**Background**

A chip plant carries closed 300 mm wafer pods and ring-frame cassettes on guided vehicles. People still lift them between the vehicle's nests and the tools' load ports. The plant needs a cleanroom SCARA robot with a gripper that rides on the vehicle and does this lifting.

**Goals**

- Handle carriers of up to 15 kg without changing parts. Pods have side flanges 428 ±2 mm across over a 390 mm shell. Cassettes have top plates 380 or 276 mm wide.
- Lift carriers by the undersides of these edges, which lie 700 to 850 mm above the deck, and raise them 40 mm clear. Nothing on a carrier stands more than 10 mm above that level.
- Serve places on all sides, with carrier centres 450 to 750 mm from the robot's axis, at any heading. At the port, allow for a parking error of 50 mm, which the vehicle measures.
- Make a half turn with a loaded, stretched arm within 2 s. The carrier may feel 12.5 m/s² sideways at most.
- Return to a place within ±0.2 mm.
- Keep height and carrier when power fails.

**Constraints**

- 40 robots a year.
- Cleanroom of ISO class 4, 20 to 25 °C, wiped with diluted isopropanol.
- The deck has four M8 threads on a 316 mm square. Exhaust air may leave only through its opening, 90 mm square, centred 104 mm right of and 58 mm behind the robot's axis.
- Base within 380 mm square, plugs on the right excepted. Parked height at most 1,250 mm, mass at most 85 kg.
- A separate controller supplies 200 V servo drives and 24 V from a 1 kW inverter.
- The maker is a machine shop with sheet-metal work. It has no casting patterns or moulds.

---

**Where the carriers stand**

I start with the places to be reached. The port lies at 750 mm, plus 50 mm of parking error. The gripper body hangs 31 mm beside the wrist axis, so at the worst heading the wrist must reach 831 mm. On the vehicle it must come in to 450 − 31 = 419 mm.

Two equal links of 450 mm would do, but a carrier's inertia about the elbow would be 15 × 0.45² = 3.0 kg m². With 615 and 285 mm it is 1.2 kg m², and the forearm twists the inner link less. At 831 mm the elbow is still bent by 49°, well away from the straight arm, where control is poor. At 419 mm it is bent by 144°. I allow ±160°, and ±180° at shoulder and wrist.

The outer link hangs under the inner one and the gripper under that, so the inner link passes above every carrier.

**A lift that doesn't block the circle**

A fixed mast with the arm on a carriage is the simple lift. But it would stand in part of the circle, and would be about as tall as the raised arm: the inner link's underside reaches 1,260 mm, over the parked limit. So the whole column rises out of the base.

The work needs about 195 mm of lift, from just under an edge at 700 to 890 mm. The two levels of the fingers lie 22 mm apart, which makes 217 mm, and I take 250 mm. That sets the base's height: 18 mm foot, 26 mm room, 178 mm carriage, 250 mm stroke, 18 mm room and 15 mm top plate make 505 mm.

The stretched, loaded arm bends the column with about 260 N m, of which the carrier gives 15 × 9.81 × 0.9 = 132 N m. With an aluminium tube of 146 mm outside and 120 mm inside, 794 mm long, the carrier lowers the wrist by 0.11 mm. A tube of 100 × 10 mm would give 0.47 mm, a large change between empty and loaded. The wide bore also carries cables and air.

The carriage runs on two size 20 rails, one on each side of the column, with blocks 100 mm apart. With the carrier about 59 kg moves, or 580 N. A 400 W servo of 1.27 N m drives a 20 × 10 ball screw through a 20:32 belt: 1.27 × 1.6 × 2π / 0.010 × 0.9 gives about 1,140 N. Its 1.5 N m brake holds 1.5 × 1.6 × 2π / 0.010 = 1,500 N, without counting friction.

**Turning joints**

Each joint has a hollow strain wave reducer with a crossed roller bearing, so one bought unit gives a stiff joint with a way for cables through its middle. The shoulder gives 1.27 × 1.2 × 80 × 0.7 = 85 N m rated and 255 N m at peak.

At 188°/s a carrier 931 mm out feels 3.28² × 0.931 = 10.0 m/s². With a stop ramped at 4.9 m/s² it feels 11.2 m/s². A half turn takes π / 3.28 plus a ramp of 0.6 s, about 1.6 s. I estimate the arm's inertia at 20 kg m², so the ramp needs about 105 N m.

A fixed stop would take a slice out of the full turn. Instead, a pin under the column's flange pushes a bronze shuttle along a rod, 17 mm either way, into a urethane buffer. The wrist has a small slider for the same purpose.

**Links as closed boxes**

With the elbow bent square, carrier, hand and forearm twist the inner link with about 62 N m. An open trough is weak in twist, so its 3 mm lid is a working part. The shear is 62,000 / (2 × 140 × 66) = 3.4 N/mm, or 170 N on each M3 screw along the sides, where they stand 51 mm apart. All 28 clamp the lid on steel rings 1 mm high. Without the rings the soft gasket would take the clamping, and the lid could slip.

**Three widths, one pair of jaws**

One pair of pads for all carriers would have to span 271 to 444 mm, 87 mm of travel a jaw. I put two pairs on the same two fingers: long lower pads for 380 and 428 mm, short upper ones for 276 mm. Travel falls to 41 mm a jaw, which fits miniature rails 130 mm long. The lower lips open to 436 mm, 3 mm a side past the widest flange.

A stepper turns a right and left lead screw, 8 × 1.5. Its lead angle is 3.8°, under the friction angle of about 6° for greased bronze on steel, so it locks itself. Each jaw presses with 240 N, and the lips carry the weight. Along the open lips only friction holds: 0.4 × 2 × 240 = 192 N at the pads, where 0.4 is a guess to be measured, and a little more at the bare lips, against 15 × 11.2 = 168 N.

The fingers are of 7075. If one jaw also takes half of the 168 N, its load is about 330 N, and the finger's root, 16 × 6 mm, bends with 330 × 33 / 96 = 113 MPa. The row of sunk screws just above it is weaker. If the 6 mm of width left there at full thickness took the whole moment, that would be 330 × 36.5 / 36 = 335 MPa, and the alloy yields at about 500. But every grip loads it anew, and for a long life the alloy bears only about 160 MPa reversed. So the fatigue of this row has to be worked out with its true section before release, and the finger's tab made thicker if it falls short.

**Keeping the dust inside**

The sinking column pushes 16,700 mm² × 500 mm/s = 8.4 l/s into the base. A fan in the foot must draw more than that, or dust blows out round the column. I count on about 12 l/s through a HEPA cell over the deck's opening. Gripper, links and column form one duct, and the gaps at column, elbow and wrist are 1 mm, so air should enter there.

**Forty a year from a machine shop**

Cast links would need patterns, and their seats would still be milled. So links, frame plates and bearing housings are milled from 6061, and the gripper's housing from a 6063 profile. The inner link's pockets are 58 mm deep, so most of their corners have an 11 mm radius, for a stout cutter. The column is turned from 150 × 15 tube. The base jaws are milled from 17-4PH steel. Covers are 1.2 mm stainless sheet, laser cut and folded. The pads are milled from urethane plate.

Motors, reducers, ball screw, guides, belts, bearings, sensors, fan and filter are bought.

The foot comes first, with filter and fan, then the front upright, ball screw and lift motor. The carriage slides onto the front rail. The rear upright's rail is fed down through its blocks, and wide screw holes let the carriage set that upright before it is tightened. Column, top plate, links and wrist follow, then the arm's cables and the outer link's lid, the gripper, and last the inner link's lid and the covers.

**Check against the brief**

- Carrier widths: met. The lower pads span 362 to 444 mm, the upper 271 to 353 mm. 15 kg: met for drives and for the fingers' yield, not shown for the fingers' fatigue; the hold on the carrier is to be tested. With its centre 150 mm under the lips, a swing along them pitches it with 168 × 0.15 = 25 N m. Its weight resists with 147 × 0.083 = 12 N m on the lower lips and 6 N m on the upper ones, and the pads' friction must add the rest. On the lower lips that is 0.4 × 480 × 0.083 = 16 N m at most, and less while it also keeps the carrier from sliding, so a full swing isn't shown to hold. Until the friction is measured, 15 kg must be swung there as slowly as on the upper lips. If it tilts, the controller must swing it more slowly. On the upper lips friction adds at most 0.4 × 480 × 0.042 = 8 N m, so there a full swing tilts a 15 kg cassette, and from bare lips it may fall. From the first loaded run it must be swung at 120°/s with ramps of 4 m/s², which pitches it with 13 N m. Weight and friction hold 14 N m at most, and the friction is a guess, so each finger has a nose over the upper pad to catch the carrier's edge, as the shelf does over the lower ones. It lies 16 mm above the lip and is 84 mm long, so the cassette tilts by 11° at most. A full swing would press on each nose with (25 − 6) / 0.084 / 2 = 113 N. If 10 mm of its length took that, the 3 mm would bend with 113 × 8 / 15 = 60 MPa. Whether the wafers stay in a cassette that tilts so far is to be tested.
- Heights: met. The lower lips work from 651 to 901 mm, the upper from 673 to 923 mm. The upper lips' shelf passes 19 mm above the lower lips, so an edge 10 mm high leaves 9 mm for slipping under it. Under the nose over the upper lips it leaves 6 mm.
- Places: met for the arm, 392 to 869 mm at any heading, on all sides. How near a carrier's corner comes to the base depends on its depth, which the brief leaves open.
- Half turn: 1.6 s by calculation, 2.0 s on the upper lips, and with 15 kg on the lower ones until their friction is measured, to be tested. Half turns that end near a stop take longer under the speed limit that a power failure calls for (see below), so whether they keep within 2 s is open until that limit is worked out.
- Sideways acceleration: met for the shoulder alone, at 11.2 m/s². The controller must slow moves of several axes.
- ±0.2 mm: to be tested.
- Power failure: met for an arm at rest, while the lift belt is whole. The brake sits on the motor, behind a belt that pulls only 36 N at rest. Keeping the height with a broken belt is missed: the arm falls, and from high up it lands harder than its buffers can take. Before release a second spring-applied brake must be added on the ball screw itself, and drop when the belt goes. Its room in the base, its current, its release by hand to free a trapped person and the arm's fall before it bites have to be worked out. A failure in mid-swing is to be tested, since shoulder, elbow and wrist have no brakes. When power fails, the controller's drives short these three motors through resistors, from the first loaded run on, so that they slow the arm and the carrier still feels at most 12.5 m/s². The turning takes 10.0 of that, which leaves √(12.5² − 10.0²) = 7.5 m/s² for braking. A light carrier feels the braking most, since without the 15 kg the arm has only 20 − 15 × 0.931² = 7 kg m². So the shoulder's resistors are chosen to brake the arm with at most 7.5 / 0.931 × 7 = 56 N m, friction included. With 15 kg it then runs on by at least 3.28² / (2 × 56 / 20) = 1.9 rad, or 110°, so near the end of its turn it may run into the stop, where the carrier may feel more than 12.5 m/s². This stays open: before release, a speed limit that falls towards both ends of the turn must be worked out from the resistors' braking and set in the controller.
- ISO class 4: to be tested. Temperature: met, nothing used is sensitive to it. Wiping: anodised aluminium and stainless steel stand it; the urethane pads are to be tested.
- Deck threads: met, with four 9 mm holes on a 316 mm square. Exhaust: the filter lies over the deck's opening; that no air leaves elsewhere is to be tested.
- Base: met, 352 mm wide over the sockets and 345 mm deep over the screws of the cover strips. Parked height: met, 1,126 mm. Mass: met, about 70 kg.
- 1 kW: to be tested. The four servos are rated 1,100 W together, so the controller must not ask all of it at once.

The jaw guides are the tightest part. I estimate about 11 N m on a block in a stop, against a static rating of 19.6, and the 50 mm body has no room for a larger size. The lift's upper overrun is also tight: on the brake alone the buffers should give 6 mm of the 7 available. Both need a test.

The model still lacks the second brake on the ball screw.

design.py (build123d, millimetres) builds the pieces and their assembly, and ends with product, the parts list, where each made piece names the folder of its shop programs. Its other words: bodies: what moves as one, the first standing still; joins: how the copies of a body hold; joints: a tree, each at 0 in the pose drawn; flexible: thin and springy; stops: copies that meet at the end of a range; couples: gears, screws, belts and cables; followers: pushed along until they touch; order: each copy with the way it comes from, and how far; show: about six seconds of the product at work; stands: false if it is held, hung or bolted down; mounted: what a wall, door or bench holds; hosted: borne by the machine named in part_of; pushed: stays until it is moved on; bends: pressed aside as the other moves; part_of: the larger machine; in_place: wound, tied or threaded where it sits; carries: the load of its use; yearly: how many are made in a year; spec: the ratings, loads, sizes and flows of such a product; drives: what moves each axis; tools: tool points with their payload; unit: two parts of one bought reducer or screw; harnesses: wires and cables with their ends, holds and runs, cut to length. Part 1 of 6:

FILE: design.py
"""Cleanroom SCARA robot for wafer carriers: lift, shoulder, elbow, wrist and a two-jaw gripper."""
from collections import namedtuple
from math import asin, cos, degrees, hypot, pi, radians, sin, sqrt

from build123d import *


UP, DOWN = (0, 0, 1), (0, 0, -1)
RIGHT, LEFT = (1, 0, 0), (-1, 0, 0)
BACK, FRONT = (0, 1, 0), (0, -1, 0)
BOTH = (-1, 1)
HALVES = (0, 180)
STANDING = (Align.CENTER, Align.CENTER, Align.MIN)
HANGING = (Align.CENTER, Align.CENTER, Align.MAX)

# Metric screws: pitch, clearance hole, head, counterbore, key
Metric = namedtuple("Metric", "pitch clear head sink key")
METRIC = {2: Metric(0.4, 2.4, 3.8, 4.2, 1.5), 2.5: Metric(0.45, 2.9, 4.5, 5, 2), 3: Metric(0.5, 3.4, 5.5, 6, 2.5),
          4: Metric(0.7, 4.5, 7, 8, 3), 5: Metric(0.8, 5.5, 8.5, 9.5, 4), 6: Metric(1, 6.6, 10, 11, 5),
          8: Metric(1.25, 9, 13, 14.5, 6)}

# ---- Main sizes and pose
INNER_LEN, OUTER_LEN = 615, 285
INNER_HEADING, OUTER_HEADING, HAND_HEADING = 242, 189, 85
LIFT_STROKE = 250
SHOULDER_SWING, ELBOW_SWING, WRIST_SWING = 180, 160, 180  # each way, kept by the controller
JAW_CLOSE, JAW_OPEN = 14, 27  # each jaw: the lower pads span 362 to 444 and their lips open to 436, the upper span 271 to 353
RUN_GAP = 1
SLIP = 0.04  # off the diameter of a pilot
TIGHT = 0.02  # off the diameter of a press seat
EDGE, SHEET_EDGE, LEAD_IN = 0.6, 0.3, 0.5
NIP, END_FLOAT = 0.3, 0.2  # clamped bearings stand proud of their seat; a shaft between two shoulders has play

# ---- Base: heights from the mounting face
BASE_W, BASE_CUT, BASE_H = 336, 47, 505
COVER_T, COVER_GAP = 1.2, 0.3
INSIDE = BASE_W / 2 - COVER_T
FOOT_W, FOOT_RIM, FOOT_T, FOOT_R = 340, 6, 18, 8
ANCHOR_PITCH = 316
ANCHOR_LEN = 16  # into the steel deck of the vehicle
FOOT_DOWEL = (146, 163)
TOP_T, TOP_RIM, TOP_BORE = 15, 11, 151
THROAT_D, THROAT_H = 148, 9  # narrows the gap round the column
TOP_Z = BASE_H - TOP_T
FRAME_H = TOP_Z - FOOT_T
UPRIGHT_W, UPRIGHT_T = 212, 16
UPRIGHT_Y = INSIDE - UPRIGHT_T
ROW_XS, ROW_Y = (-100, -50, 0, 50, 100), INSIDE - UPRIGHT_T / 2
# Only the front upright is dowelled. The rear one floats in wide holes: the carriage, run to each end, sets it before it is screwed tight.
DOWEL_X, DOWEL_D, DOWEL_LEN, FLOAT_HOLE = 75, 5, 16, 6
DOWEL_SEAT = DOWEL_LEN / 2 + 1
DOWEL_SLOT, DOWEL_SLOT_PLAY = 2, 0.02  # along and across the slot for the second dowel of each pair
WINDOW_X, WINDOW_W, WINDOW_ZS = 55, 56, ((28, 92), (142, 364), (400, 444))
RIB_X, RIB_T, RIB_W, RIB_SCREW_Y = 100, 12, 40, 120
RIB_SCREW_ZS = (46, 173, 299, 426)
STRIP_W, STRIP_T, STRIP_SCREW_ZS = 19, 1.5, (41, 461)
# The sinking column drives 8.4 l/s into the base. The fan draws about 12 l/s against the filter's 200 Pa, so air still enters at every gap.
FAN_AT, FAN_W, FAN_T, FAN_PITCH, FAN_BORE = (104, 58), 80, 38, 71.5, 76
FILTER_W, FILTER_T, FILTER_Z, FILTER_RIM = 100, 34, 3, 5  # over an opening in the vehicle's deck
FILTER_GASKET_T, FILTER_GASKET_SET = 3, 2  # free, and with the plenum down on its spacers
PLENUM_L, PLENUM_W, PLENUM_R, PLENUM_H, PLENUM_ROOF, PLENUM_HOLES = 120, 102, 20, 10, 5, (111, 60)
PLENUM_Z = FILTER_Z + FILTER_T + 2 * FILTER_GASKET_SET
EARTH_AT, PANEL_EARTH_Z, LUG_SHEET = (92, -34, FOOT_T), 66, 0.8
EARTH_PAD_D, EARTH_WASHER = 10, (4.3, 8, 0.5)  # a spot face, masked in anodising, and a toothed washer under each lug

# ---- Connector panel: places are (y, z) on the right-hand face
PANEL_Y, PANEL_W, PANEL_H, PANEL_T, PANEL_FOOT = -50, 92, 272, 3, 24
PANEL_WINDOW_W, PANEL_WINDOW_ZS = 66, (31, 178)
PANEL_SCREW_PITCH, PANEL_SCREW_ZS = 76, (28, 185)
PANEL_FOOT_PITCH, PANEL_FOOT_IN, STANDOFF_D = 60, 17, 4.2
DSUB_EARS, DSUB_CUT_H, NETWORK_CUT, POWER_CUT_D = 11.4, 11, (15, 17), 23
Dsub = namedtuple("Dsub", "length posts")
DSUB9, DSUB15, DSUB25 = Dsub(30.8, 25), Dsub(39.2, 33.3), Dsub(53, 47)  # IEC 60807-3; at high density the first two have 15 and 26 poles
Port = namedtuple("Port", "y z turn")
POWER_PORT, ENCODER_PORT, SIGNAL_PORT = Port(-56, 52, 0), Port(-53, 86, 0), Port(-73, 126, 90)
PENDANT_PORT, SERIAL_PORT, NETWORK_PORT = Port(-30, 113, 90), Port(-36, 167, 0), Port(-68, 163, 0)
AIR_PORTS = (Port(-30, 144, 0), Port(-51, 142, 0))
# The button opens the lift brake while it is held, whatever the stop circuit does; it lies sheltered between two hoods
RELEASE_PORT, RELEASE_CUT_D, RELEASE_BACK, RELEASE_M, RELEASE_PITCH, RELEASE_NUT_T = Port(-51.5, 118, 0), 7.2, 18, 7, 0.75, 2
POWER_PITCH, POST_H, HOOD_SHOULDER, HOOD_LEN, PLUG_LEN = 26, 6.5, 27.5, 41, 56
FITTING_H, FITTING_STUD, BARB = 12, 3.5, 6
DSUB_BACK, COUPLER_BACK, POWER_BACK = 8, 20, 12
BOARD_T = 1.6
BOARD_W, BOARD_H, BOARD_Z, BOARD_OFF = 84, 80, 244, 8  # interface board
CELL_Y, CELL_PEG, CELL_PEG_D = -28, (23.2, -6), 2.6  # holder of the AA cell

# ---- Bought drives, at catalogue sizes
Servo = namedtuple("Servo", "square length pilot circle screw shaft shaft_len key")
LIFT_MOTOR = Servo(60, 126, 50, 70, 4, 14, 30, 5)
SHOULDER_MOTOR = Servo(60, 86, 50, 70, 4, 14, 30, 5)
ELBOW_MOTOR = Servo(60, 68, 50, 70, 4, 14, 30, 5)
WRIST_MOTOR = Servo(40, 68, 30, 46, 4, 8, 25, 3)
MOTOR_FLANGE, SOCKET_BOX = 6, (10, 24, 14)
Reducer = namedtuple("Reducer", "od flange boss_d boss stub out_d face pilot_d pilot shaft hollow case_circle out_circle hub_circle screw")
SHOULDER_GEAR = Reducer(142, 24, 100, 8, 7, 115, 38, 85, 12.5, 45, 36, 132, 100, 40.5, 5)
ELBOW_GEAR = Reducer(110, 20, 80, 6, 6, 90, 33, 60, 10.5, 38, 29, 102, 77, 33.5, 4)
WRIST_GEAR = Reducer(90, 19, 64, 6, 5, 75, 30, 50, 10.5, 30, 21, 84, 62, 25.5, 3)
GEAR_SCREWS, OUTPUT_SCREWS, HUB_SCREWS = 12, 16, 6  # on the case, the output and the hollow shaft
COLLAR_T, GUARD_PLAY, GUARD_BORE = 2, 5, 9  # the last two come off the hollow shaft's bore

# ---- Toothed belts: pitch, length, teeth on the motor and on the driven pulley
Stage = namedtuple("Stage", "pitch length small large")
LIFT_STAGE, SHOULDER_STAGE = Stage(5, 280, 20, 32), Stage(5, 465, 40, 48)
ELBOW_STAGE, WRIST_STAGE, GRIP_STAGE = Stage(5, 300, 24, 36), Stage(5, 320, 20, 30), Stage(3, 165, 16, 32)
Tooth = namedtuple("Tooth", "line groove depth corner belt face")
TOOTH = {5: Tooth(0.57, 3.3, 2.2, 0.5, 10, 12), 3: Tooth(0.38, 1.9, 1.3, 0.3, 6, 7)}  # ISO 13050, 5M and 3M
RIM_T, RIM_OVER, PULLEY_HUB_D, PULLEY_HUB_H, PULLEY_WEB = 1.5, 2.5, 30, 8, 4
BELT_OFF = 23  # middle of the belt from a 60 mm motor's flange


def pitch_r(pitch, teeth):
    return teeth * pitch / (2 * pi)


def span(stage):
    """The centre distance at which a belt is taut."""
    free = stage.length - stage.pitch * (stage.small + stage.large) / 2
    return round((free + sqrt(free ** 2 - 8 * pitch_r(stage.pitch, stage.large - stage.small) ** 2)) / 4, 2)


# ---- Lift
RAIL_W, RAIL_H, RAIL_LEN, RAIL_PITCH, RAIL_SEAT, RAIL_WEB = 20, 17.5, 470, 60, 1, 9
BLOCK_W, BLOCK_LEN, BLOCK_TOP, BLOCK_HOLES = 44, 77.5, 30, (36, 32)
RAIL_Y = UPRIGHT_Y + RAIL_SEAT
SCREW_X, SCREW_D, SCREW_LEAD, JOURNAL_D, SCREW_END_D, SCREW_KEY = -116, 20, 10, 12, 10, 3
NUT_D, NUT_LEN, NUT_FLANGE_D, NUT_FLATS, NUT_FLANGE_T, NUT_HOLES = 36, 50, 58, 44, 10, (24, 40)
LIFT_BELT_Z, BELT_WELL_D = 36, 64
HOUSING_L, HOUSING_W, HOUSING_H, HOUSING_ARCH = 94, 46, 60, (66, 36)
HOUSING_HOLES, RETAINER_HOLES, RETAINER_T = (80, 28), (33, 33), 5
THRUST_BEARING, TAIL_BEARING, LOCKNUT = (12, 32, 10), (12, 28, 8), (18, 10.8, 14.4)
# The dowelled thrust housing is the screw's datum. Nut and tail housing float 0.5 each way, and each is tightened with the carriage at its own end.
NUT_BORE, TAIL_H, TAIL_SEAT, TAIL_HOLE = 37, 12, 8.5, 5.5
TAIL_Z = TOP_Z - TAIL_SEAT
RETAINER_Z = FOOT_T + HOUSING_H + NIP
THRUST_Z = RETAINER_Z - 2 * THRUST_BEARING[2]
STOOL_L, STOOL_W, STOOL_ARCH, STOOL_HOLES, MOTOR_PLATE_T, SLOT_PLAY = 62, 86, 60, (40, 74), 8, 4
LIFT_STOOL_H = LIFT_BELT_Z + BELT_OFF - FOOT_T
CHEEK_W, CHEEK_T, CHEEK_Z, CHEEK_H, GUSSET_T, GUSSET_W, GUSSET_NOSE = 80, 14, 44, 178, 13, 39, 24
CHEEK_Y = RAIL_Y - BLOCK_TOP
BLOCK_ZS = (39, 139)
# One milled shoulder lines up both blocks of a cheek, which are pressed to it as they are screwed down; its gap is for the nipples
DATUM_H, DATUM_GAP = 5, (64, 114)
CHEEK_SCREW_XS = (-30, -10, 10, 30)
DECK_Z, DECK_T, DECK_R, DECK_BAND, DECK_EAR = 128, 20, 80, 90, 44
DECK_Y = CHEEK_Y - CHEEK_T
GUSSET_HOLES = (CHEEK_W - GUSSET_T, 156)
MOTOR_BEARING, LUG_T, LUG_W, LUG_OPENING = 25, 8, 98, 72  # the shoulder motor's lug on the deck
SHOULDER_PLATE_HOLES = (40, 85)
DOG_T, DOG_H, DOG_LEN, DOG_PITCH = 1.5, 20, 27, 10
SENSOR_X, SENSOR_PITCH, LIMIT_PAST, HOME_LIFT = 40.75, 19, 1, 14
SENSOR_ZS = (DECK_Z - LIMIT_PAST, DECK_Z + HOME_LIFT, DECK_Z + DOG_H + LIFT_STROKE + LIMIT_PAST)  # lower limit, home, upper limit
# The buffers meet foot and top plate 9 past the stroke: from a limit switch the drive stops the loaded lift in 7.5, short of them.
# On the brake alone a pair, 300 N/mm, gives 8.5 going down and 6 going up; with no brake 13, at 3.9 kN. The carriage has room for 16 and 7.
FREE_RUN, BUFFER_D, BUFFER_H, BUFFER_STUD = 9, 25, 30, (6, 12)
BUFFER_AT = (-CHEEK_W / 2, (CHEEK_T - DATUM_H) / 2)
BUFFER_ZS = (FOOT_T + FREE_RUN + BUFFER_H - CHEEK_Z, TOP_Z - LIFT_STROKE - FREE_RUN - BUFFER_H - CHEEK_Z)
MOTOR_RELIEF = (72, 80, 8)  # under the top plate, over the shoulder motor and its sockets

# ---- Column
COLUMN_D = 146
COLUMN_BORE, COLUMN_REGISTER, COLUMN_CIRCLE, COLUMN_SCREWS = 120, 121, 131, 12  # from tube 150 x 15
COLUMN_STEP_D, COLUMN_SEAT = 142, 2
FLANGE_D, FLANGE_T, FLANGE_CIRCLE, FLANGE_SCREWS, RING_T, RING_BORE, SPIGOT = 176, 20, 159, 8, 12, 112, 3
FLANGE_Z = DECK_Z + DECK_T + SHOULDER_GEAR.face
COLUMN_Z = FLANGE_Z + FLANGE_T + RING_T

# ---- Links: heights from each link's underside
INNER_Z, INNER_H, LINK_R = 1010, 74, 73
LINK_WALL, END_FLOOR, MID_FLOOR, POCKET_R = 6, 12, 6, 11
LID_T, LID_INSET, LID_PLAY, GASKET_T, GASKET_SET = 3, 2, 0.2, 1.5, 1
LID_RING = (3.2, 6, GASKET_SET)  # a lid is screwed down hard on these, in the holes of its gasket
# The inner lid closes its link against twist: 62 N m puts 170 N on a screw, which holds 340 by friction
LID_SCREW_INSET, LOBE_R, LID_BAYS = 7, 5, 12
SHOULDER_WALL, SHOULDER_WALL_XS = 17, (22, 80)  # carries the gasket round the wells of the column's screws, then runs out
WEB_XS, WEB_T, WEB_NOTCH, TROUGH_Y, TROUGH_W = (INNER_LEN / 4, 3 * INNER_LEN / 4), 6, (60, 60), 38, 44
SHOULDER_WAY_D = 90  # for cables and air
MOTOR_CAP_X, MOTOR_CAP_L, MOTOR_CAP_W, MOTOR_CAP_H, MOTOR_CAP_R, CAP_EDGE = 539, 102, 84, 42, 4, 1
CAP_WALL, CAP_ROOM_R, MOTOR_CAP_HOLES = 2.5, 20, (90, 72)
ELBOW_BELT_Z = 21
ELBOW_STOOL_H = ELBOW_BELT_Z + BELT_OFF - END_FLOOR
ELBOW_MOTOR_X = INNER_LEN - span(ELBOW_STAGE)
DRUM_H = 39
DRUM_WALL, DRUM_FLANGE, DRUM_BORE, DRUM_CIRCLE, DRUM_SINK = 3.5, 12, ELBOW_GEAR.od + 0.1, 124, 4.5
OUTER_H, WRIST_R, SEAT_H, SEAT_X, NOSE_X, NOSE_Z = 70, 54, 78, 201, 223, 19
OUTER_Z = INNER_Z - DRUM_H - RUN_GAP - OUTER_H
TAPER = degrees(asin((LINK_R - WRIST_R) / OUTER_LEN))
SEAT_R = LINK_R - (LINK_R - WRIST_R) * SEAT_X / OUTER_LEN
ELBOW_FACE_Z = INNER_Z - ELBOW_GEAR.face - OUTER_Z
ROOF_Z, NOSE_WALL, WRIST_WEB, WRIST_WELL_D = 60, 12, 10, 70
WRIST_CAP_H = 29
WRIST_CAP_WALL = 9
WRIST_MOTOR_X, WRIST_MOTOR_Z, WRIST_BELT_Z = OUTER_LEN - span(WRIST_STAGE), 74, 86
WRIST_PLATE, WRIST_PLATE_HOLES = (46, 72, 5), (24, 60)
WRIST_WAY, WRIST_WAY_X = (60, 46, 6), WRIST_MOTOR_X - 7  # for the motor and cables
HUB_H = 19
HUB_CIRCLE, HUB_PILOT = 88, 40  # with a dowel on the screws' circle
WRIST_GEAR_Z = NOSE_Z - RUN_GAP + WRIST_GEAR.face

# ---- Gripper: x along the jaws, y away from the hanger, heights from the jaw blocks' underside
TOOL_W, TOOL_T, HAND_OFFSET, HAND_H = 112, 16, 31, 185
BODY_W, BODY_Z, BODY_H, BODY_XS, END_T = 50, 37, 112, (-66, 80), 3
GROOVE_Z, GROOVE_PITCH, GROOVES, GROOVE_R, GROOVE_DEPTH = 100.5, 4.8, 9, 1.4, 0.8
LINE_Z, LINE_R, BODY_EDGE, BODY_BEVEL = 59, 0.4, 3, (0.6, 6)
HANGER_W, HANGER_T, HANGER_Z = 76, 12, 38
HANGER_TOP_XS, HANGER_DOWEL_X, HANGER_BOLT_X, HANGER_BOLT_Z = (-24, 0, 24), 9.5, 24, 80.5
HANGER_WINDOW, HANGER_WINDOW_Z = (37, 32), 112
# The hanger's spare holes, for other grippers and a camera: x and z of each pattern
SPARE_SCREWS = {4: ((-33, 33), [106.5 + 18 * k for k in range(4)]), 5: ((-29.5, 29.5), (58.5, 90.5)), 3: ([14.5 * k for k in range(-2, 3)], (42.5,))}
SPARE_PINS = ((2.5, (-25.5, 25.5), (139, 158)), (2.5, (-15,), (64.5,)))
SPARE_EDGE_ZS = (69, 80, 181)
BODY_DOWEL_D, BODY_DOWEL_ZS = 4, SPARE_SCREWS[5][1]
BODY_DOWEL_LEN, BODY_DOWEL_PROUD, BODY_DOWEL_SEAT = 10, 3, 5  # two dowels, deep in the hanger's middle holes, keep the gripper level
END_SCREWS = [(s * 20.5, z) for z in (54, 143.5) for s in BOTH]
HAND_TURN_D, HAND_TURN_SPOT = 9, (16, 0.5)
BLOCK_SCREW_Y, BLOCK_SCREW_Z = 7.5, 79.5
GROMMET_W, GROMMET_H, LEAD_Z, LEAD_D = 17, 13, 141, 8
CARRIER_X, CARRIER_Y = -27, 11
CARRIER_W, CARRIER_T, CARRIER_POST, CARRIER_POST_W = 32, 10, 3, 7
GRIP_BOARD, GRIP_BOARD_HOLES = (56, 38), (48, 26)
GRIP_AXIS_Z = 64
GRIP_MOTOR_Z = GRIP_AXIS_Z + span(GRIP_STAGE)
MINI_ROOM_W, MINI_ROOM_Z, MINI_SEAT_Z, TONGUE_WAY, NUT_ROOM_W, NUT_ROOM_Z = 41.8, 51.5, 53, 11.6, 16, 55
SCREW_ROOM_W, SCREW_ROOM_ZS, PULLEY_ROOM_W, MOTOR_ROOM_W, MOTOR_ROOM_ZS, ATTIC_W, ATTIC_H = 32, (60.5, 74), 35, 44, (87, 146), 34, 7
BULKHEAD_X, BULKHEAD_T, BULKHEAD_PITCH, GRIP_BELT_X = 59, 6, 18, 74.5
BEARING_BLOCK_T, BEARING_BLOCK_W, BEARING_BLOCK_TOP, NOTCH_R = 7, 24, 84, 3.2
BEARING_SOLE = -7.8  # the drivers' arms pass under it; block and bulkhead line up on the nuts before they are screwed tight
GRIP_BEARING, GRIP_SCREW_D, GRIP_LEAD = (6, 13, 5), 8, 1.5
GRIP_HUB_D, GRIP_HUB_H, GRIP_FLAT, GRIP_SLOT_PLAY = 14, 5.5, 0.5, 1
DRIVER_LEN = BULKHEAD_X - JAW_CLOSE - JAW_OPEN  # its ends are the jaws' stops
GRIP_NUT_X, GRIP_NUT_D, GRIP_NUT_LEN = JAW_CLOSE + DRIVER_LEN / 2, 12, 14
DRIVER_W, DRIVER_H, DRIVER_ARM_T, NUT_PIN = 15, 17, 4, (2, 14)
# The driver's arm reaches over the guide blocks. Its tongue is screwed into a rebate of the jaw, so the blocks take the grip's moment and the nut only thrust
TONGUE_XS, TONGUE_YS, TONGUE_Z = (29.5, 38.5), (-5.4, -0.4), 42
TRAY_T, TRAY_EDGE, TRAY_LAP, TRAY_CUT, TRAY_SCREW_XS, TRAY_SCREW_Y = 0.8, 25, 5.8, 19, (24, 41, 58), 22.7
DUCT_AT, DUCT_D, DUCT_OD, DUCT_DEPTH, DUCT_SEAT, DUCT_SQUEEZE = (12, -19), 9, 14.5, 9, 2, 1  # from the wrist's axis
DUCT_LEN = HAND_H - TOOL_T - BODY_Z - BODY_H + DUCT_SEAT + DUCT_SQUEEZE
TOOL_BORE, BUNG_H, BUNG_BORE = 24, 6, 10
STEPPER_W, STEPPER_LEN, STEPPER_PILOT, STEPPER_PITCH, STEPPER_SHAFT = 42, 54, 22, 31, 5  # NEMA 17
# With the carrier's centre 150 under the lips, a full swing rolls each of the four blocks with 9.6 N m and a stop with 10.8; they are rated 19.6
MINI_Y, MINI_W, MINI_H, MINI_LEN, MINI_PITCH, MINI_WEB = 10.4, 9, 6.5, 130, 20, 3
MINI_BLOCK_W, MINI_BLOCK_LEN, MINI_TOP, MINI_HOLES, MINI_THREAD, MINI_BLOCK_XS = 20, 39.9, 10, (16, 15), (3, 3), (-31, 9)
MINI_SEAT_W = 2 * MINI_Y + MINI_W  # each rail is pressed to its side of this groove
JAW_XS, JAW_W, JAW_H, JAW_FLOOR = (34, 70), 55, 30, 5
JAW_HEAD_XS, JAW_SCREW_XS, JAW_SPARE_Y = (33, 68), (42, 62), 14
JAW_HEAD_T, JAW_ARM_Z = BODY_Z - TRAY_T - JAW_H - 0.4, BODY_Z - JAW_H + 0.4
JAW_TAIL_X, JAW_ARM_WEB, JAW_NECK_X, JAW_NECK_W, JAW_SEAT_W = -46, 2.5, -4, 14.3, 6.4
DRIVER_BAY, DRIVER_BAY_AT = (9, 10, 2.6), (35, -2)
EXT_END, EXT_W, EXT_T, EXT_SPARE_XS = 98, 41, 9, (72, 81, 90)
EXT_Z = JAW_H - EXT_T
EXT_SCREW_XS, EXT_SCREW_Y = (48, 60), 7.5
TEE_T, TEE_END, TEE_SCREW_Y, TEE_TOP_X, BAR_W = 6, 155, 13.5, 129, 16
BRACKET_XS, BRACKET_T, LEG_T, BRACKET_SCREW_XS = (71, 169), 7, 8, (77, 91, 102)
LEG_X = BRACKET_XS[1] - LEG_T
TAB_T, TAB_TOP, TAB_SCREW_Y, TAB_SCREW_ZS = 6, -7, 4.3, (-11, -18.5)
TAB_ROOT_R = 2.2  # the tab is one plate with the upper wall: the grip bends its root with 83 MPa
FINGER_TOP, SHELF_Z, SHELF_T, FINGER_BOTTOM, LIP_T = -22, -41, 3, -67, 4
LIP_LEAD = 2  # under the lower lip
CATCH_T = 3  # a nose over the upper pad, flush with the lip, catches a cassette that tilts
Pad = namedtuple("Pad", "x z length height pitch wall lip")
PAD_T, PAD_ROWS = 5.5, 8
UPPER_PAD = Pad(LEG_X - TAB_T - PAD_T, SHELF_Z, 84, 15.5, 27, TAB_T, 2.5)
LOWER_PAD = Pad(195, FINGER_BOTTOM + LIP_T, 166, 16, 72, 5, 4)
# The carrier sensor looks straight down, 11 inboard of the upper lip: a top plate lies 40 to 75 under it, and it is set to 85
EYE_X, EYE_PITCH, EYE_SIZE, LENS_OFF = 142, 12, (19, 8.5, 4), 6
BOOT_AT, BOOT_LEN, BOOT_RISE, TIE_X = (-146, 0, 36.5), 58, 5, 122
COIL_R, COIL_Z, COIL_TIE_PITCH, COIL_SLEW, COIL_RISES = 47, JAW_H + 3, 14, 25, (-8, 10)  # spare turn of the blue cable

# ---- Home switches of the three turning axes, and grease nipples
PROX_D, PROX_PITCH, PROX_LEN, PROX_CLEAR, PROX_NUT, PROX_THREAD = 8, 1, 65, 8.5, (13, 4), 12
FLAG_KEY = (14, 5, 5)  # the wrist's target: a parallel key, pressed to the floor of its pocket
Home = namedtuple("Home", "r bearing")
SHOULDER_HOME, ELBOW_HOME, WRIST_HOME, PROX_GAP = Home(80, 90), Home(60, 245), Home(52.5, 220), 0.6
SHOULDER_DOG, ELBOW_DOG, WRIST_FLAG = Home(77, 180), Home(57.5, 270), Home(50, 270)
NIPPLE_M, NIPPLE_STUD = 6, 5  # DIN 71412
# The blocks' nipples look out through the uprights' windows with the lift at half stroke, and have room for a coupler of 20 across
NIPPLE_X, NIPPLE_Z, CAP_INSET, ADAPTER_LEN, ADAPTER_FLATS, ADAPTER_STUD = 32.5, 24, 0.3, 12, 8, (4, 4)

# ---- Hard stops, 2 degrees past the swing of shoulder, elbow and wrist
Dog = namedtuple("Dog", "d length proud")
SHOULDER_PIN, ELBOW_PIN = Dog(16, 26, 7), Dog(12, 36, 14)
# At full speed the loaded arm brings 110 J: a buffer gives 18 mm and pushes back with 14 kN, against 44 kN to shear its post's screws
ROD_Y, ROD_Z, ROD_D, ROD_SEAT, STOP_BUFFER = -89, 17, 16, 8, (15.7, 32, 40)  # the buffers grip the rod
# The pin pushes the greased shuttle 25 off its rod at most: it would take a friction of 0.6 to lock it
SHUTTLE_LEN, SHUTTLE_YS, SHUTTLE_NOSE, SHUTTLE_TRAVEL, SHUTTLE_PLAY = 30, (-15, 17), 12, 17, 0.2
STOP_POST_X = SHUTTLE_LEN / 2 + SHUTTLE_TRAVEL + STOP_BUFFER[2]
STOP_POST_T, STOP_POST_W, STOP_POST_H, STOP_POST_PITCH = 16, 37, 30, 25
ROD_LEN = 2 * (STOP_POST_X + ROD_SEAT)
# The forearm's 7 J squeeze the ring on its pin by 2.5 mm, with 7 kN
STOP_RING, ELBOW_LOBE_R = (11.7, 22, 13.5), 14
ELBOW_STOP_RS, ELBOW_STOP_W, ELBOW_STOP_PITCH, ELBOW_TOOTH_R, ELBOW_TOOTH_W, ELBOW_ROOT_R = (55.5, 66.5), 36, 25, 47, 13, 2.7
ELBOW_STOP_FOOT = DRUM_H - DRUM_FLANGE - ELBOW_PIN.proud
# The wrist's slider lies in an arc of the hub, under the rim of the reducer's output
SLIDER_R, SLIDER_W, SLIDER_T, SLIDER_ARC, SLIDER_TRAVEL, SLIDER_BEARING = 40.25, 10.5, 3, 24, 15, 90
SLIDER_NOSE_R, SLIDER_NOSE_D, WRIST_STOP_RS, WRIST_STOP_W, WRIST_STOP_T, WRIST_STOP_SCREW_R = 41.8, 7, (38.5, 60.5), 12, 9, 53
SLIDER_NOSE_H = 9
# A dam on the hub keeps the slider's grease in, and runs in the link's bore as a labyrinth. Vents join the rooms of both stops to the arm's inside,
# so that air is drawn in at the wrist's gap and the elbow's: about 1 and 0.5 m/s with 100 Pa in the arm.
DAM_DS, DAM_H, DAM_GAP, DAM_GROOVE = (91.6, 94), 4, 0.5, (44.5, 48)
WRIST_ROOM_D = DAM_DS[1] + 2 * DAM_GAP
VENT_D, WRIST_VENT_R, WRIST_VENT_BEARINGS, ELBOW_VENT = 6.5, 45.5, (120, 150, 210, 240), Home(60, 295)

# ---- Cable holders
MOUNT_H, MOUNT_EAR, MOUNT_EAR_T, LONG_SPACER, SHORT_SPACER = 6, 11, 2, 40, 16
RIB_TIE_Z, SENSOR_TIE_ZS, LINK_TIE_X, LINK_TIE_PITCH = 125, (80, 180), 85, 115
LUG_Y, CABLE_PLATE_T, CABLE_ROOM, CABLE_ROOM_X, CABLE_ROOM_Z = 30, 3, (106, 190), -12, 8
CABLE_PLATE_W, CABLE_PLATE_YS, CABLE_PLATE_PITCH, TAIL_XS, TAIL_YS = 52, (-12, 42), 40, (30, 56, 146), (-74, -43)
CHAIN_X, CHAIN_Y, CHAIN_FOOT_Z, CHAIN_HEAD_Z, CHAIN_BEND_Z = -117, -93, 265, 150, 295
CHAIN_R, CHAIN_OUT, CHAIN_IN, CHAIN_PITCH, CHAIN_END, CHAIN_BRACKET_T = 48, (18, 20), (15, 17), 20, 10, 3

# ---- Depths of the counterbores
SINK = {"foot": 8, "top": 5.5, "rib": 6, "housing": 20, "gusset": 7, "cheek": 6.5, "block": 3, "flange": 6, "column": 5.5, "cap": 5, "hub": 4,
        "tool plate": 6, "hanger": 4, "extension": 4.5, "jaw": 3, "finger": 2.5, "pad": 2.5, "elbow stop": 6.5}

# ---- Where the modules stand
BASE = Pos(0, 0, ANCHOR_LEN - FOOT_RIM)  # the tips of the anchor screws lie at z = 0
DECK = BASE * Pos(0, 0, DECK_Z)
INNER = BASE * Location((0, 0, INNER_Z), INNER_HEADING)
ELBOW_AT = (INNER * Pos(INNER_LEN, 0)).position
OUTER = BASE * Location((ELBOW_AT.X, ELBOW_AT.Y, OUTER_Z), OUTER_HEADING)
WRIST_AT = (OUTER * Pos(OUTER_LEN, 0, NOSE_Z - RUN_GAP - HUB_H)).position
WRIST = Location(WRIST_AT, HAND_HEADING)
HAND = WRIST * Pos(0, -HAND_OFFSET, -HAND_H)
FLANGE = BASE * Location((0, 0, FLANGE_Z), INNER_HEADING)
RING = FLANGE * Pos(0, 0, FLANGE_T)
UPRIGHTS = [BASE * Rot(Z=a) * Pos(0, -UPRIGHT_Y, FOOT_T) for a in HALVES]
CHEEKS = [BASE * Rot(Z=a) * Pos(0, -CHEEK_Y, CHEEK_Z) for a in HALVES]
JAWS = [HAND * Rot(Z=a) for a in HALVES]
FLIP = Rot(X=180)
ALONG_X = Rot(Y=90)
LIFT_SCREW_AT = BASE * Location((SCREW_X, 0, 0), -90)
LIFT_MOTOR_AT = BASE * Location((SCREW_X, span(LIFT_STAGE), LIFT_BELT_Z + BELT_OFF), -90)
LUG = Rot(Z=MOTOR_BEARING) * Pos(span(SHOULDER_STAGE), 0)
SHOULDER_MOTOR_AT = DECK * LUG * Pos(0, 0, LUG_T + MOTOR_PLATE_T)
ELBOW_MOTOR_AT = INNER * Pos(ELBOW_MOTOR_X, 0, ELBOW_BELT_Z + BELT_OFF)
WRIST_MOTOR_AT = OUTER * Pos(WRIST_MOTOR_X, 0, WRIST_MOTOR_Z) * FLIP
SHOULDER_GEAR_AT = DECK * Pos(0, 0, DECK_T)
ELBOW_GEAR_AT = INNER * Pos(INNER_LEN, 0) * FLIP
WRIST_GEAR_AT = OUTER * Pos(OUTER_LEN, 0, WRIST_GEAR_Z) * FLIP
SHOULDER_BELT_DROP = DECK_T - LUG_T - MOTOR_PLATE_T + BELT_OFF
WRIST_BELT_DROP = WRIST_BELT_Z - WRIST_GEAR_Z
LIFT_CASE_AT, SHOULDER_CASE_AT = LIFT_MOTOR_AT * Rot(Z=-90), SHOULDER_MOTOR_AT * Rot(Z=90)
ROD = DECK * Pos(0, ROD_Y, DECK_T + ROD_Z)
STOP_POSTS = [ROD * Rot(Z=a) * Pos(STOP_POST_X, 0) for a in HALVES]
FILTER, PLENUM = BASE * Pos(*FAN_AT, FILTER_Z + FILTER_GASKET_SET), BASE * Pos(*FAN_AT, PLENUM_Z)
HOUSING, TAIL = BASE * Pos(SCREW_X, 0, FOOT_T), BASE * Pos(SCREW_X, 0, TOP_Z - TAIL_H)
DRUM = INNER * Pos(INNER_LEN, 0)
ELBOW_STOP = DRUM * Location((0, 0, -DRUM_FLANGE), ELBOW_DOG.bearing - 180)
WRIST_STOP = Location((OUTER_LEN, 0, NOSE_Z), 180)
SLIDER = Location((0, 0, HUB_H - SLIDER_T), SLIDER_BEARING)
BOOT = HAND * Pos(*BOOT_AT) * Rot(Y=BOOT_RISE - 90)
CABLE_PLATE = BASE * Plane((CHAIN_X, -LUG_Y, DECK_Z + DECK_T / 2), x_dir=RIGHT, z_dir=FRONT).location
CHAIN = BASE * Plane((CHAIN_X, CHAIN_Y, CHAIN_BEND_Z), x_dir=BACK, z_dir=RIGHT).location
CHAIN_HEAD = CABLE_PLATE * Pos(0, CHAIN_HEAD_Z + CHAIN_END + CHAIN_PITCH / 2 - DECK_Z - DECK_T / 2, CABLE_PLATE_T)
PANEL = BASE * Plane((INSIDE, PANEL_Y, FOOT_T), x_dir=BACK, z_dir=RIGHT).location


# ---- Hole patterns: places whose z points out of the work
def spots(points, way=UP):
    return [Plane(p, z_dir=way).location for p in points]


def circle_of(d, count, z=0, way=UP, x=0):
    turns = [radians((k + 0.5) * 360 / count) for k in range(count)]
    return spots([(x + d / 2 * cos(t), d / 2 * sin(t), z) for t in turns], way)


def four(pitches, z=0, way=UP, at=(0, 0)):
    return spots([(at[0] + i * pitches[0] / 2, at[1] + j * pitches[1] / 2, z) for i in BOTH for j in BOTH], way)


def within(frames, places):
    return [f * p for f in (frames if isinstance(frames, list) else [frames]) for p in places]


def own(origin, places):
    """A pattern as the piece with that origin has it."""
    return within(origin.inverse(), places)


def sunk(places, depth):
    return [p * Pos(0, 0, -depth) for p in places]


def frame_holes(z, way):
    """Those of the front upright and its ribs, then those of the rear one."""
    front = [(x, -ROW_Y, z) for x in ROW_XS] + [(s * RIB_X, -RIB_SCREW_Y, z) for s in BOTH]
    return within([Rot(Z=a) for a in HALVES], spots(front, way))


def floating_holes(z, way):
    return [place for place in frame_holes(z, way) if place.position.Y > 0]


def frame_dowels(z, way):
    return spots([(s * DOWEL_X, -ROW_Y, z) for s in BOTH], way)


def on_panel(port):
    return Location((port.y - PANEL_Y, port.z - FOOT_T, 0), port.turn)


def post_holes(port, size):
    return within(on_panel(port), [Pos(s * size.posts / 2, 0) for s in BOTH])


def rim_place(x, r, bearing, along=0):
    """A place r out from the point x of a link's middle line; its own x points outward."""
    return Location((x, 0, 0), bearing) * Pos(r, along)


def pad_holes(pad):
    return spots([(0, k * pad.pitch, pad.height / 2 + s * PAD_ROWS / 2) for k in (-1, 0, 1) for s in BOTH], LEFT)


FOOT_DOWELS = four((2 * FOOT_DOWEL[0], 2 * FOOT_DOWEL[1]), FOOT_RIM)
DSUBS = ((ENCODER_PORT, DSUB25), (SIGNAL_PORT, DSUB15), (PENDANT_PORT, DSUB9), (SERIAL_PORT, DSUB9))
POST_HOLES = [p for port, size in DSUBS for p in post_holes(port, size)]
POWER_HOLES = within(on_panel(POWER_PORT), four((POWER_PITCH, POWER_PITCH)))
PANEL_HOLES = spots([(s * PANEL_SCREW_PITCH / 2, z - FOOT_T, 0) for s in BOTH for z in PANEL_SCREW_ZS])
PANEL_FOOT_HOLES = spots([(s * PANEL_FOOT_PITCH / 2, PANEL_T, -PANEL_FOOT_IN) for s in BOTH], BACK)
BOARD_HOLES = (BOARD_W - 10, BOARD_H - 10)
BOARD_STANDOFFS = four(BOARD_HOLES, 0, DOWN, (0, BOARD_Z - FOOT_T))
TIE_STANDOFFS = [Plane((s * PANEL_SCREW_PITCH / 2, z - FOOT_T, 0), x_dir=FRONT, z_dir=DOWN).location for s, z in ((-1, 120), (1, 90))]
EARTH_STANDOFF = Pos(-PANEL_SCREW_PITCH / 2, PANEL_EARTH_Z - FOOT_T) * FLIP
STANDOFF_HOLES = [*BOARD_STANDOFFS, *TIE_STANDOFFS, EARTH_STANDOFF]
DECK_EARTH_HOLE, INNER_EARTH_HOLE, OUTER_EARTH_HOLE = Pos(-82, -14) * FLIP, Pos(496, 0, END_FLOOR), Pos(162, 36, ROOF_Z) * FLIP
STRIP_HOLES = spots([(0, -UPRIGHT_T, z - FOOT_T) for z in STRIP_SCREW_ZS], FRONT)
RIB_HOLES = spots([(s * RIB_X, -UPRIGHT_T, z) for s in BOTH for z in RIB_SCREW_ZS], FRONT)
RAIL = Plane((0, -RAIL_SEAT, FRAME_H / 2), x_dir=UP, z_dir=BACK).location
RAIL_HOLES = [Pos(z - FOOT_T - FRAME_H / 2, 0) for z in range(STRIP_SCREW_ZS[0], TOP_Z, RAIL_PITCH)]
SENSORS = [Plane((SENSOR_X, 0, z - FOOT_T), x_dir=RIGHT, z_dir=BACK).location for z in SENSOR_ZS]
SENSOR_HOLES = [Pos(s * SENSOR_PITCH / 2, 0) for s in BOTH]
BLOCKS = [Plane((0, -BLOCK_TOP, z), x_dir=UP, z_dir=BACK).location for z in BLOCK_ZS]
# Both end caps of a block are tapped at the side; the one that is used is pierced
BLOCK_PORTS = [Plane((s * NIPPLE_X, CAP_INSET - BLOCK_W / 2, NIPPLE_Z), x_dir=LEFT, z_dir=FRONT).location for s in (1, -1)]
NUT_PORT = spots([(-NUT_FLATS / 2, 0, -NUT_FLANGE_T / 2)], LEFT)
BUFFER_SEATS = [Plane((*BUFFER_AT, z), z_dir=way).location for z, way in zip(BUFFER_ZS, (DOWN, UP))]
HOUSING_DOWELS = spots([(s * HOUSING_HOLES[0] / 2, 0, 0) for s in BOTH], DOWN)
SUCTION_PORT = spots([(HOUSING_L / 2, 0, LIFT_BELT_Z - FOOT_T)], RIGHT)
CHEEK_BLOCK_HOLES = within(BLOCKS, four(BLOCK_HOLES, BLOCK_TOP + CHEEK_T))
CHEEK_HOLES = spots([(x, 0, DECK_Z + DECK_T / 2 - CHEEK_Z) for x in CHEEK_SCREW_XS], FRONT)
DOG = Plane((CHEEK_W / 2, CHEEK_T / 2, DECK_Z + DECK_T / 2 - CHEEK_Z), x_dir=FRONT, z_dir=RIGHT).location
DOG_HOLES = [Pos(-2.5, s * (DOG_PITCH / 2 + 1)) for s in BOTH]
INNER_LID_RIM = ([rim_place(k * INNER_LEN / LID_BAYS, LINK_R - LID_SCREW_INSET, s * 90) for k in range(LID_BAYS + 1) for s in BOTH]
                 + [rim_place(0, LINK_R - LID_SCREW_INSET, 180), rim_place(INNER_LEN, LINK_R - LID_SCREW_INSET, 0)])
OUTER_LID_RIM = ([rim_place(0, LINK_R - LID_SCREW_INSET, s * (90 - TAPER), -s * along) for along in (0, 88, 176) for s in BOTH]
                 + [rim_place(0, LINK_R - LID_SCREW_INSET, 180)])
OUTER_LID_HOLES = [p * FLIP for p in OUTER_LID_RIM + [Pos(NOSE_X - LID_SCREW_INSET, 0)]]
WRIST_CAP_HOLES = ([rim_place(OUTER_LEN, WRIST_R - WRIST_CAP_WALL / 2, a) for a in (-80, 0, 80)]
                   + [rim_place(SEAT_X, SEAT_R - WRIST_CAP_WALL / 2, a) for a in (100, 180, 260)])
STOP_POST_HOLES = spots([(STOP_POST_T / 2, s * STOP_POST_PITCH / 2, -ROD_Z - DECK_T) for s in BOTH], DOWN)
ELBOW_STOP_HOLES = [Pos(sum(ELBOW_STOP_RS) / 2, s * ELBOW_STOP_PITCH / 2) for s in BOTH]
WRIST_STOP_HOLE = Pos(WRIST_STOP_SCREW_R, 0) * FLIP
WRIST_VENTS = [rim_place(OUTER_LEN, WRIST_VENT_R, a) * Pos(0, 0, WRIST_MOTOR_Z) for a in WRIST_VENT_BEARINGS]
HUB_DOWEL = Pos(HUB_CIRCLE / 2, 0)
HANGER_FACE = -BODY_W / 2 - HANGER_T
HANGER_TOP_HOLES = spots([(x, HANGER_FACE, HAND_H - TOOL_T / 2) for x in HANGER_TOP_XS], FRONT)
HANGER_DOWELS = spots([(s * HANGER_DOWEL_X, -TOOL_W / 2, -TOOL_T / 2) for s in BOTH], FRONT)
BODY_DOWELS = spots([(0, -BODY_W / 2, z) for z in BODY_DOWEL_ZS], FRONT)
HANGER_BOLT_HOLES = spots([(s * HANGER_BOLT_X, HANGER_FACE, HANGER_BOLT_Z) for s in BOTH], FRONT)
LEFT_END_HOLES = spots([(BODY_XS[0], y, z) for y, z in END_SCREWS], LEFT)
RIGHT_END_HOLES = spots([(BODY_XS[1], y, z) for y, z in END_SCREWS], RIGHT)
BEARING_BLOCK_HOLES = spots([(BODY_XS[0], s * BLOCK_SCREW_Y, BLOCK_SCREW_Z) for s in BOTH], LEFT)
BULKHEAD_HOLES = spots([(BULKHEAD_X, s * BULKHEAD_PITCH / 2, HANGER_BOLT_Z) for s in BOTH], RIGHT)
STEPPER = Pos(BULKHEAD_X, 0, GRIP_MOTOR_Z) * ALONG_X
STEPPER_HOLES = within(STEPPER, four((STEPPER_PITCH, STEPPER_PITCH), BULKHEAD_T))
CARRIER_HOLES = spots([(CARRIER_X, s * CARRIER_Y, BODY_Z + BODY_H) for s in BOTH])
CARRIER = Pos(CARRIER_X, 0, MOTOR_ROOM_ZS[1]) * FLIP
MINI_RAIL = Pos(0, -MINI_Y, MINI_SEAT_Z) * FLIP
MINI_RAIL_HOLES = [Pos((k - 2.5) * MINI_PITCH, 0) for k in range(6)]

MINI_BLOCKS = within(MINI_RAIL, [Pos(x, 0) for x in MINI_BLOCK_XS])
MINI_BLOCK_HOLES = within(MINI_BLOCKS, four(MINI_HOLES, MINI_TOP))
DRIVER_HOLES = spots([(sum(TONGUE_XS) / 2, sum(TONGUE_YS) / 2, TONGUE_Z)], DOWN)
BASE_JAW_SEATS, DRIVER_SEATS = sunk(MINI_BLOCK_HOLES, -JAW_ARM_WEB), sunk(DRIVER_HOLES, MINI_SEAT_Z - MINI_TOP - JAW_ARM_WEB - TONGUE_Z)
TRAY_HOLES = spots([(x, TRAY_SCREW_Y, BODY_Z) for x in TRAY_SCREW_XS], DOWN)
EXT_HOLES = spots([(x, s * EXT_SCREW_Y, EXT_Z) for x in EXT_SCREW_XS for s in BOTH], DOWN)
JAW_HOLES = [p for s in BOTH for p in spots([(x, s * JAW_W / 2, EXT_Z + EXT_T / 2) for x in JAW_SCREW_XS], (0, s, 0))]
TEE_HOLES = spots([(EXT_END + TEE_T, s * TEE_SCREW_Y, EXT_Z + EXT_T / 2) for s in BOTH], RIGHT)
TEE_TOP_HOLE = spots([(TEE_TOP_X, 0, JAW_H)])
BRACKET_HOLES = spots([(x, 0, EXT_Z - BRACKET_T) for x in BRACKET_SCREW_XS], DOWN)
TAB_HOLES = spots([(LEG_X - TAB_T, s * TAB_SCREW_Y, z) for s in BOTH for z in TAB_SCREW_ZS], LEFT)
PAD_HOLES = [p for pad in (UPPER_PAD, LOWER_PAD) for p in within(Pos(pad.x, 0, pad.z), pad_holes(pad))]
EYE = Plane((EYE_X, -BAR_W / 2, EXT_Z - BRACKET_T / 2), x_dir=RIGHT, z_dir=FRONT).location
EYE_HOLES = [Pos(s * EYE_PITCH / 2, 0) for s in BOTH]
CABLE_PLATE_HOLES = [Pos(s * CABLE_PLATE_PITCH / 2, 0, CABLE_PLATE_T) for s in BOTH]
CHAIN_FOOT_HOLES = spots([(CHAIN_OUT[0] - CHAIN_R, y, CHAIN_OUT[1] / 2 - 2) for y in (-5, -15)], DOWN)
CHAIN_HEAD_HOLES = [Pos(s * 16, 0, CHAIN_BRACKET_T) for s in BOTH]
RIB_TIES = [Plane((-RIB_T / 2, UPRIGHT_Y + CHAIN_Y - CHAIN_R, z - FOOT_T), x_dir=UP, z_dir=LEFT).location for z in (RIB_TIE_Z, CHAIN_FOOT_Z)]
RIB_EDGE_TIE = Plane((0, RIB_W, SENSOR_TIE_ZS[0] - FOOT_T), x_dir=RIGHT, z_dir=BACK).location
RIB_BACK_TIE = Plane((RIB_T / 2, RIB_W - MOUNT_H, SENSOR_TIE_ZS[1] - FOOT_T), x_dir=UP, z_dir=RIGHT).location

# The home switches see the ends of the two stop pins and the key in the hub
SHOULDER_SWITCH_HOLE = rim_place(0, *SHOULDER_HOME) * Pos(0, 0, DECK_T)
ELBOW_SWITCH_HOLE = rim_place(INNER_LEN, *ELBOW_HOME) * Pos(0, 0, END_FLOOR)
WRIST_SWITCH_HOLE = rim_place(OUTER_LEN, *WRIST_HOME) * Pos(0, 0, WRIST_MOTOR_Z)
SHOULDER_PIN_HOLE = rim_place(0, *SHOULDER_DOG) * FLIP
ELBOW_PIN_HOLE = rim_place(0, *ELBOW_DOG) * Pos(0, 0, OUTER_H)
WRIST_FLAG_SEAT = rim_place(0, *WRIST_FLAG) * Location((0, 0, HUB_H - FLAG_KEY[2]), 90)

# Tie mounts along the harness, from the panel to the gripper: the bundle runs along each one's x
PANEL_TIES = {name: PANEL * place * Pos(0, MOUNT_EAR, BOARD_OFF) * Rot(Z=180) for name, place in zip(("panel", "fan riser"), TIE_STANDOFFS)}
FOOT_TIES = {
    "inlet": BASE * Location((52, -75, FOOT_T), 0),
    "floor": BASE * Location((-15, -75, CABLE_ROOM_Z), 0),
    "corner": BASE * Location((-90, -86, FOOT_T), 30),
    "lift": BASE * Location((-54, 30, CABLE_ROOM_Z), -90),
    "hose foot": BASE * Location((98, -14, FOOT_T), 0),
    "hose": BASE * Location((20, -12, CABLE_ROOM_Z), 0),
}
FRAME_TIES = {
    "stool": LIFT_MOTOR_AT * Plane((-MOUNT_EAR, STOOL_W / 2, -MOTOR_PLATE_T), x_dir=UP, z_dir=BACK).location,
    "rib": UPRIGHTS[0] * Pos(-RIB_X, 0) * RIB_TIES[0],
    "chain foot": UPRIGHTS[0] * Pos(-RIB_X, 0) * RIB_TIES[1],
    "sensors": UPRIGHTS[0] * Pos(RIB_X, 0) * RIB_EDGE_TIE,
    "sensor loom": UPRIGHTS[0] * Pos(RIB_X, 0) * RIB_BACK_TIE,
    "high sensor": UPRIGHTS[0] * Pos(RIB_X, 0) * RIB_TIES[1],
    "sensor riser": UPRIGHTS[0] * Pos(RIB_X, 0) * RIB_TIES[0],
}
CARRIAGE_TIES = {
    "chain head": CABLE_PLATE * Location((0, CHAIN_HEAD_Z - DECK_Z - DECK_T / 2, CABLE_PLATE_T), 90),
    "under": CABLE_PLATE * Location((45, -66, CABLE_PLATE_T), 0),
    "column": CABLE_PLATE * Location((137, -66, CABLE_PLATE_T), 0),
    "shoulder switch": DECK * Location((-58, 32, 0), 90) * FLIP,
    "deck": DECK * Pos(20, -62) * FLIP,
    "lug": DECK * Rot(Z=MOTOR_BEARING) * Plane((79, -LUG_W / 2, 2), x_dir=RIGHT, z_dir=FRONT).location,
}
LINK_TIES = {name: INNER * Pos(LINK_TIE_X + k * LINK_TIE_PITCH, 0, END_FLOOR) for k, name in enumerate(("shoulder", "link", "spine", "fork"))}
ELBOW_TIES = {
    "elbow": INNER * Location((582, 36, END_FLOOR + LONG_SPACER), -42),
    "elbow switch": INNER * Location((535, -48, END_FLOOR + LONG_SPACER), 180),
}
OUTER_TIES = {
    "outer": OUTER * Pos(52, 0, ROOF_Z - LONG_SPACER) * FLIP,
    "roof": OUTER * Pos(128, 0, ROOF_Z - SHORT_SPACER) * FLIP,
    "wrist": OUTER * Location((244, 29, WRIST_MOTOR_Z + SHORT_SPACER), -25),
    "wrist switch": OUTER * Location((219, -38, WRIST_MOTOR_Z + SHORT_SPACER), 5),
}
HAND_TIES = {"hand": HAND * Plane((-24, BODY_W / 2, 103), x_dir=DOWN, z_dir=BACK).location}
TIES = PANEL_TIES | FOOT_TIES | FRAME_TIES | CARRIAGE_TIES | LINK_TIES | ELBOW_TIES | OUTER_TIES | HAND_TIES
ON_SHORT_SPACERS = ("roof", "wrist", "wrist switch")


def ears(ties, spacer=0):
    """Where tie mounts are screwed down."""
    return [place * Pos(0, MOUNT_EAR, -spacer) for place in ties]


def tie_holes(origin, *names, spacer=0):
    return own(origin, ears([TIES[name] for name in names], spacer))


# ---- Features, made in the part that is being built
def disc(d, z0, z1, mode=Mode.ADD, x=0, y=0):
    with Locations((x, y, min(z0, z1))):
        Cylinder(d / 2, abs(z1 - z0), align=STANDING, mode=mode)


def bore(d, z0, z1, x=0, y=0):
    disc(d, z0, z1, Mode.SUBTRACT, x, y)


def lead_in(places, d):
    with Locations(*places):
        Cone(d / 2, d / 2 + LEAD_IN, LEAD_IN, align=HANGING, mode=Mode.SUBTRACT)


def seat(d, floor, mouth, x=0):
    """A bore that centres something, with a lead-in at its mouth."""
    bore(d, floor, mouth, x)
    lead_in([Pos(x, 0, mouth) * Rot(X=180 * (mouth < floor))], d)


def block(xs, ys, zs, mode=Mode.ADD):
    """A box between limits; a single number is a width about the middle."""
    limits = [sorted(v) if isinstance(v, tuple) else (-v / 2, v / 2) for v in (xs, ys, zs)]
    with Locations(tuple(low for low, high in limits)):
        Box(*(high - low for low, high in limits), align=Align.MIN, mode=mode)


def notch(xs, ys, zs):
    block(xs, ys, zs, Mode.SUBTRACT)


def layer(sketch, z0, z1, mode=Mode.ADD):
    extrude(Pos(0, 0, z0) * sketch, amount=z1 - z0, dir=UP, mode=mode)


def pocket(sketch, z0, z1):
    layer(sketch, z0, z1, Mode.SUBTRACT)


def drill(places, d, depth):
    with Locations(*places):
        Cylinder(d / 2, depth, align=HANGING, mode=Mode.SUBTRACT)


def tap(places, m, depth, blind=True):
    drill(places, m, depth)
    if blind:
        drill(places, m - METRIC[m].pitch, depth + 3 * METRIC[m].pitch)


def clear(places, m, depth, counterbore=0):
    drill(places, METRIC[m].clear, depth)
    if counterbore:
        drill(places, METRIC[m].sink, counterbore)


def countersink(places, m, depth):
    drill(places, METRIC[m].clear, depth)
    with Locations(*places):
        Cone(m / 2, 1.12 * m, 0.62 * m, align=HANGING, mode=Mode.SUBTRACT)


def earth_point(place, depth):
    drill([place], EARTH_PAD_D, EARTH_WASHER[2])
    tap([place], 4, depth)
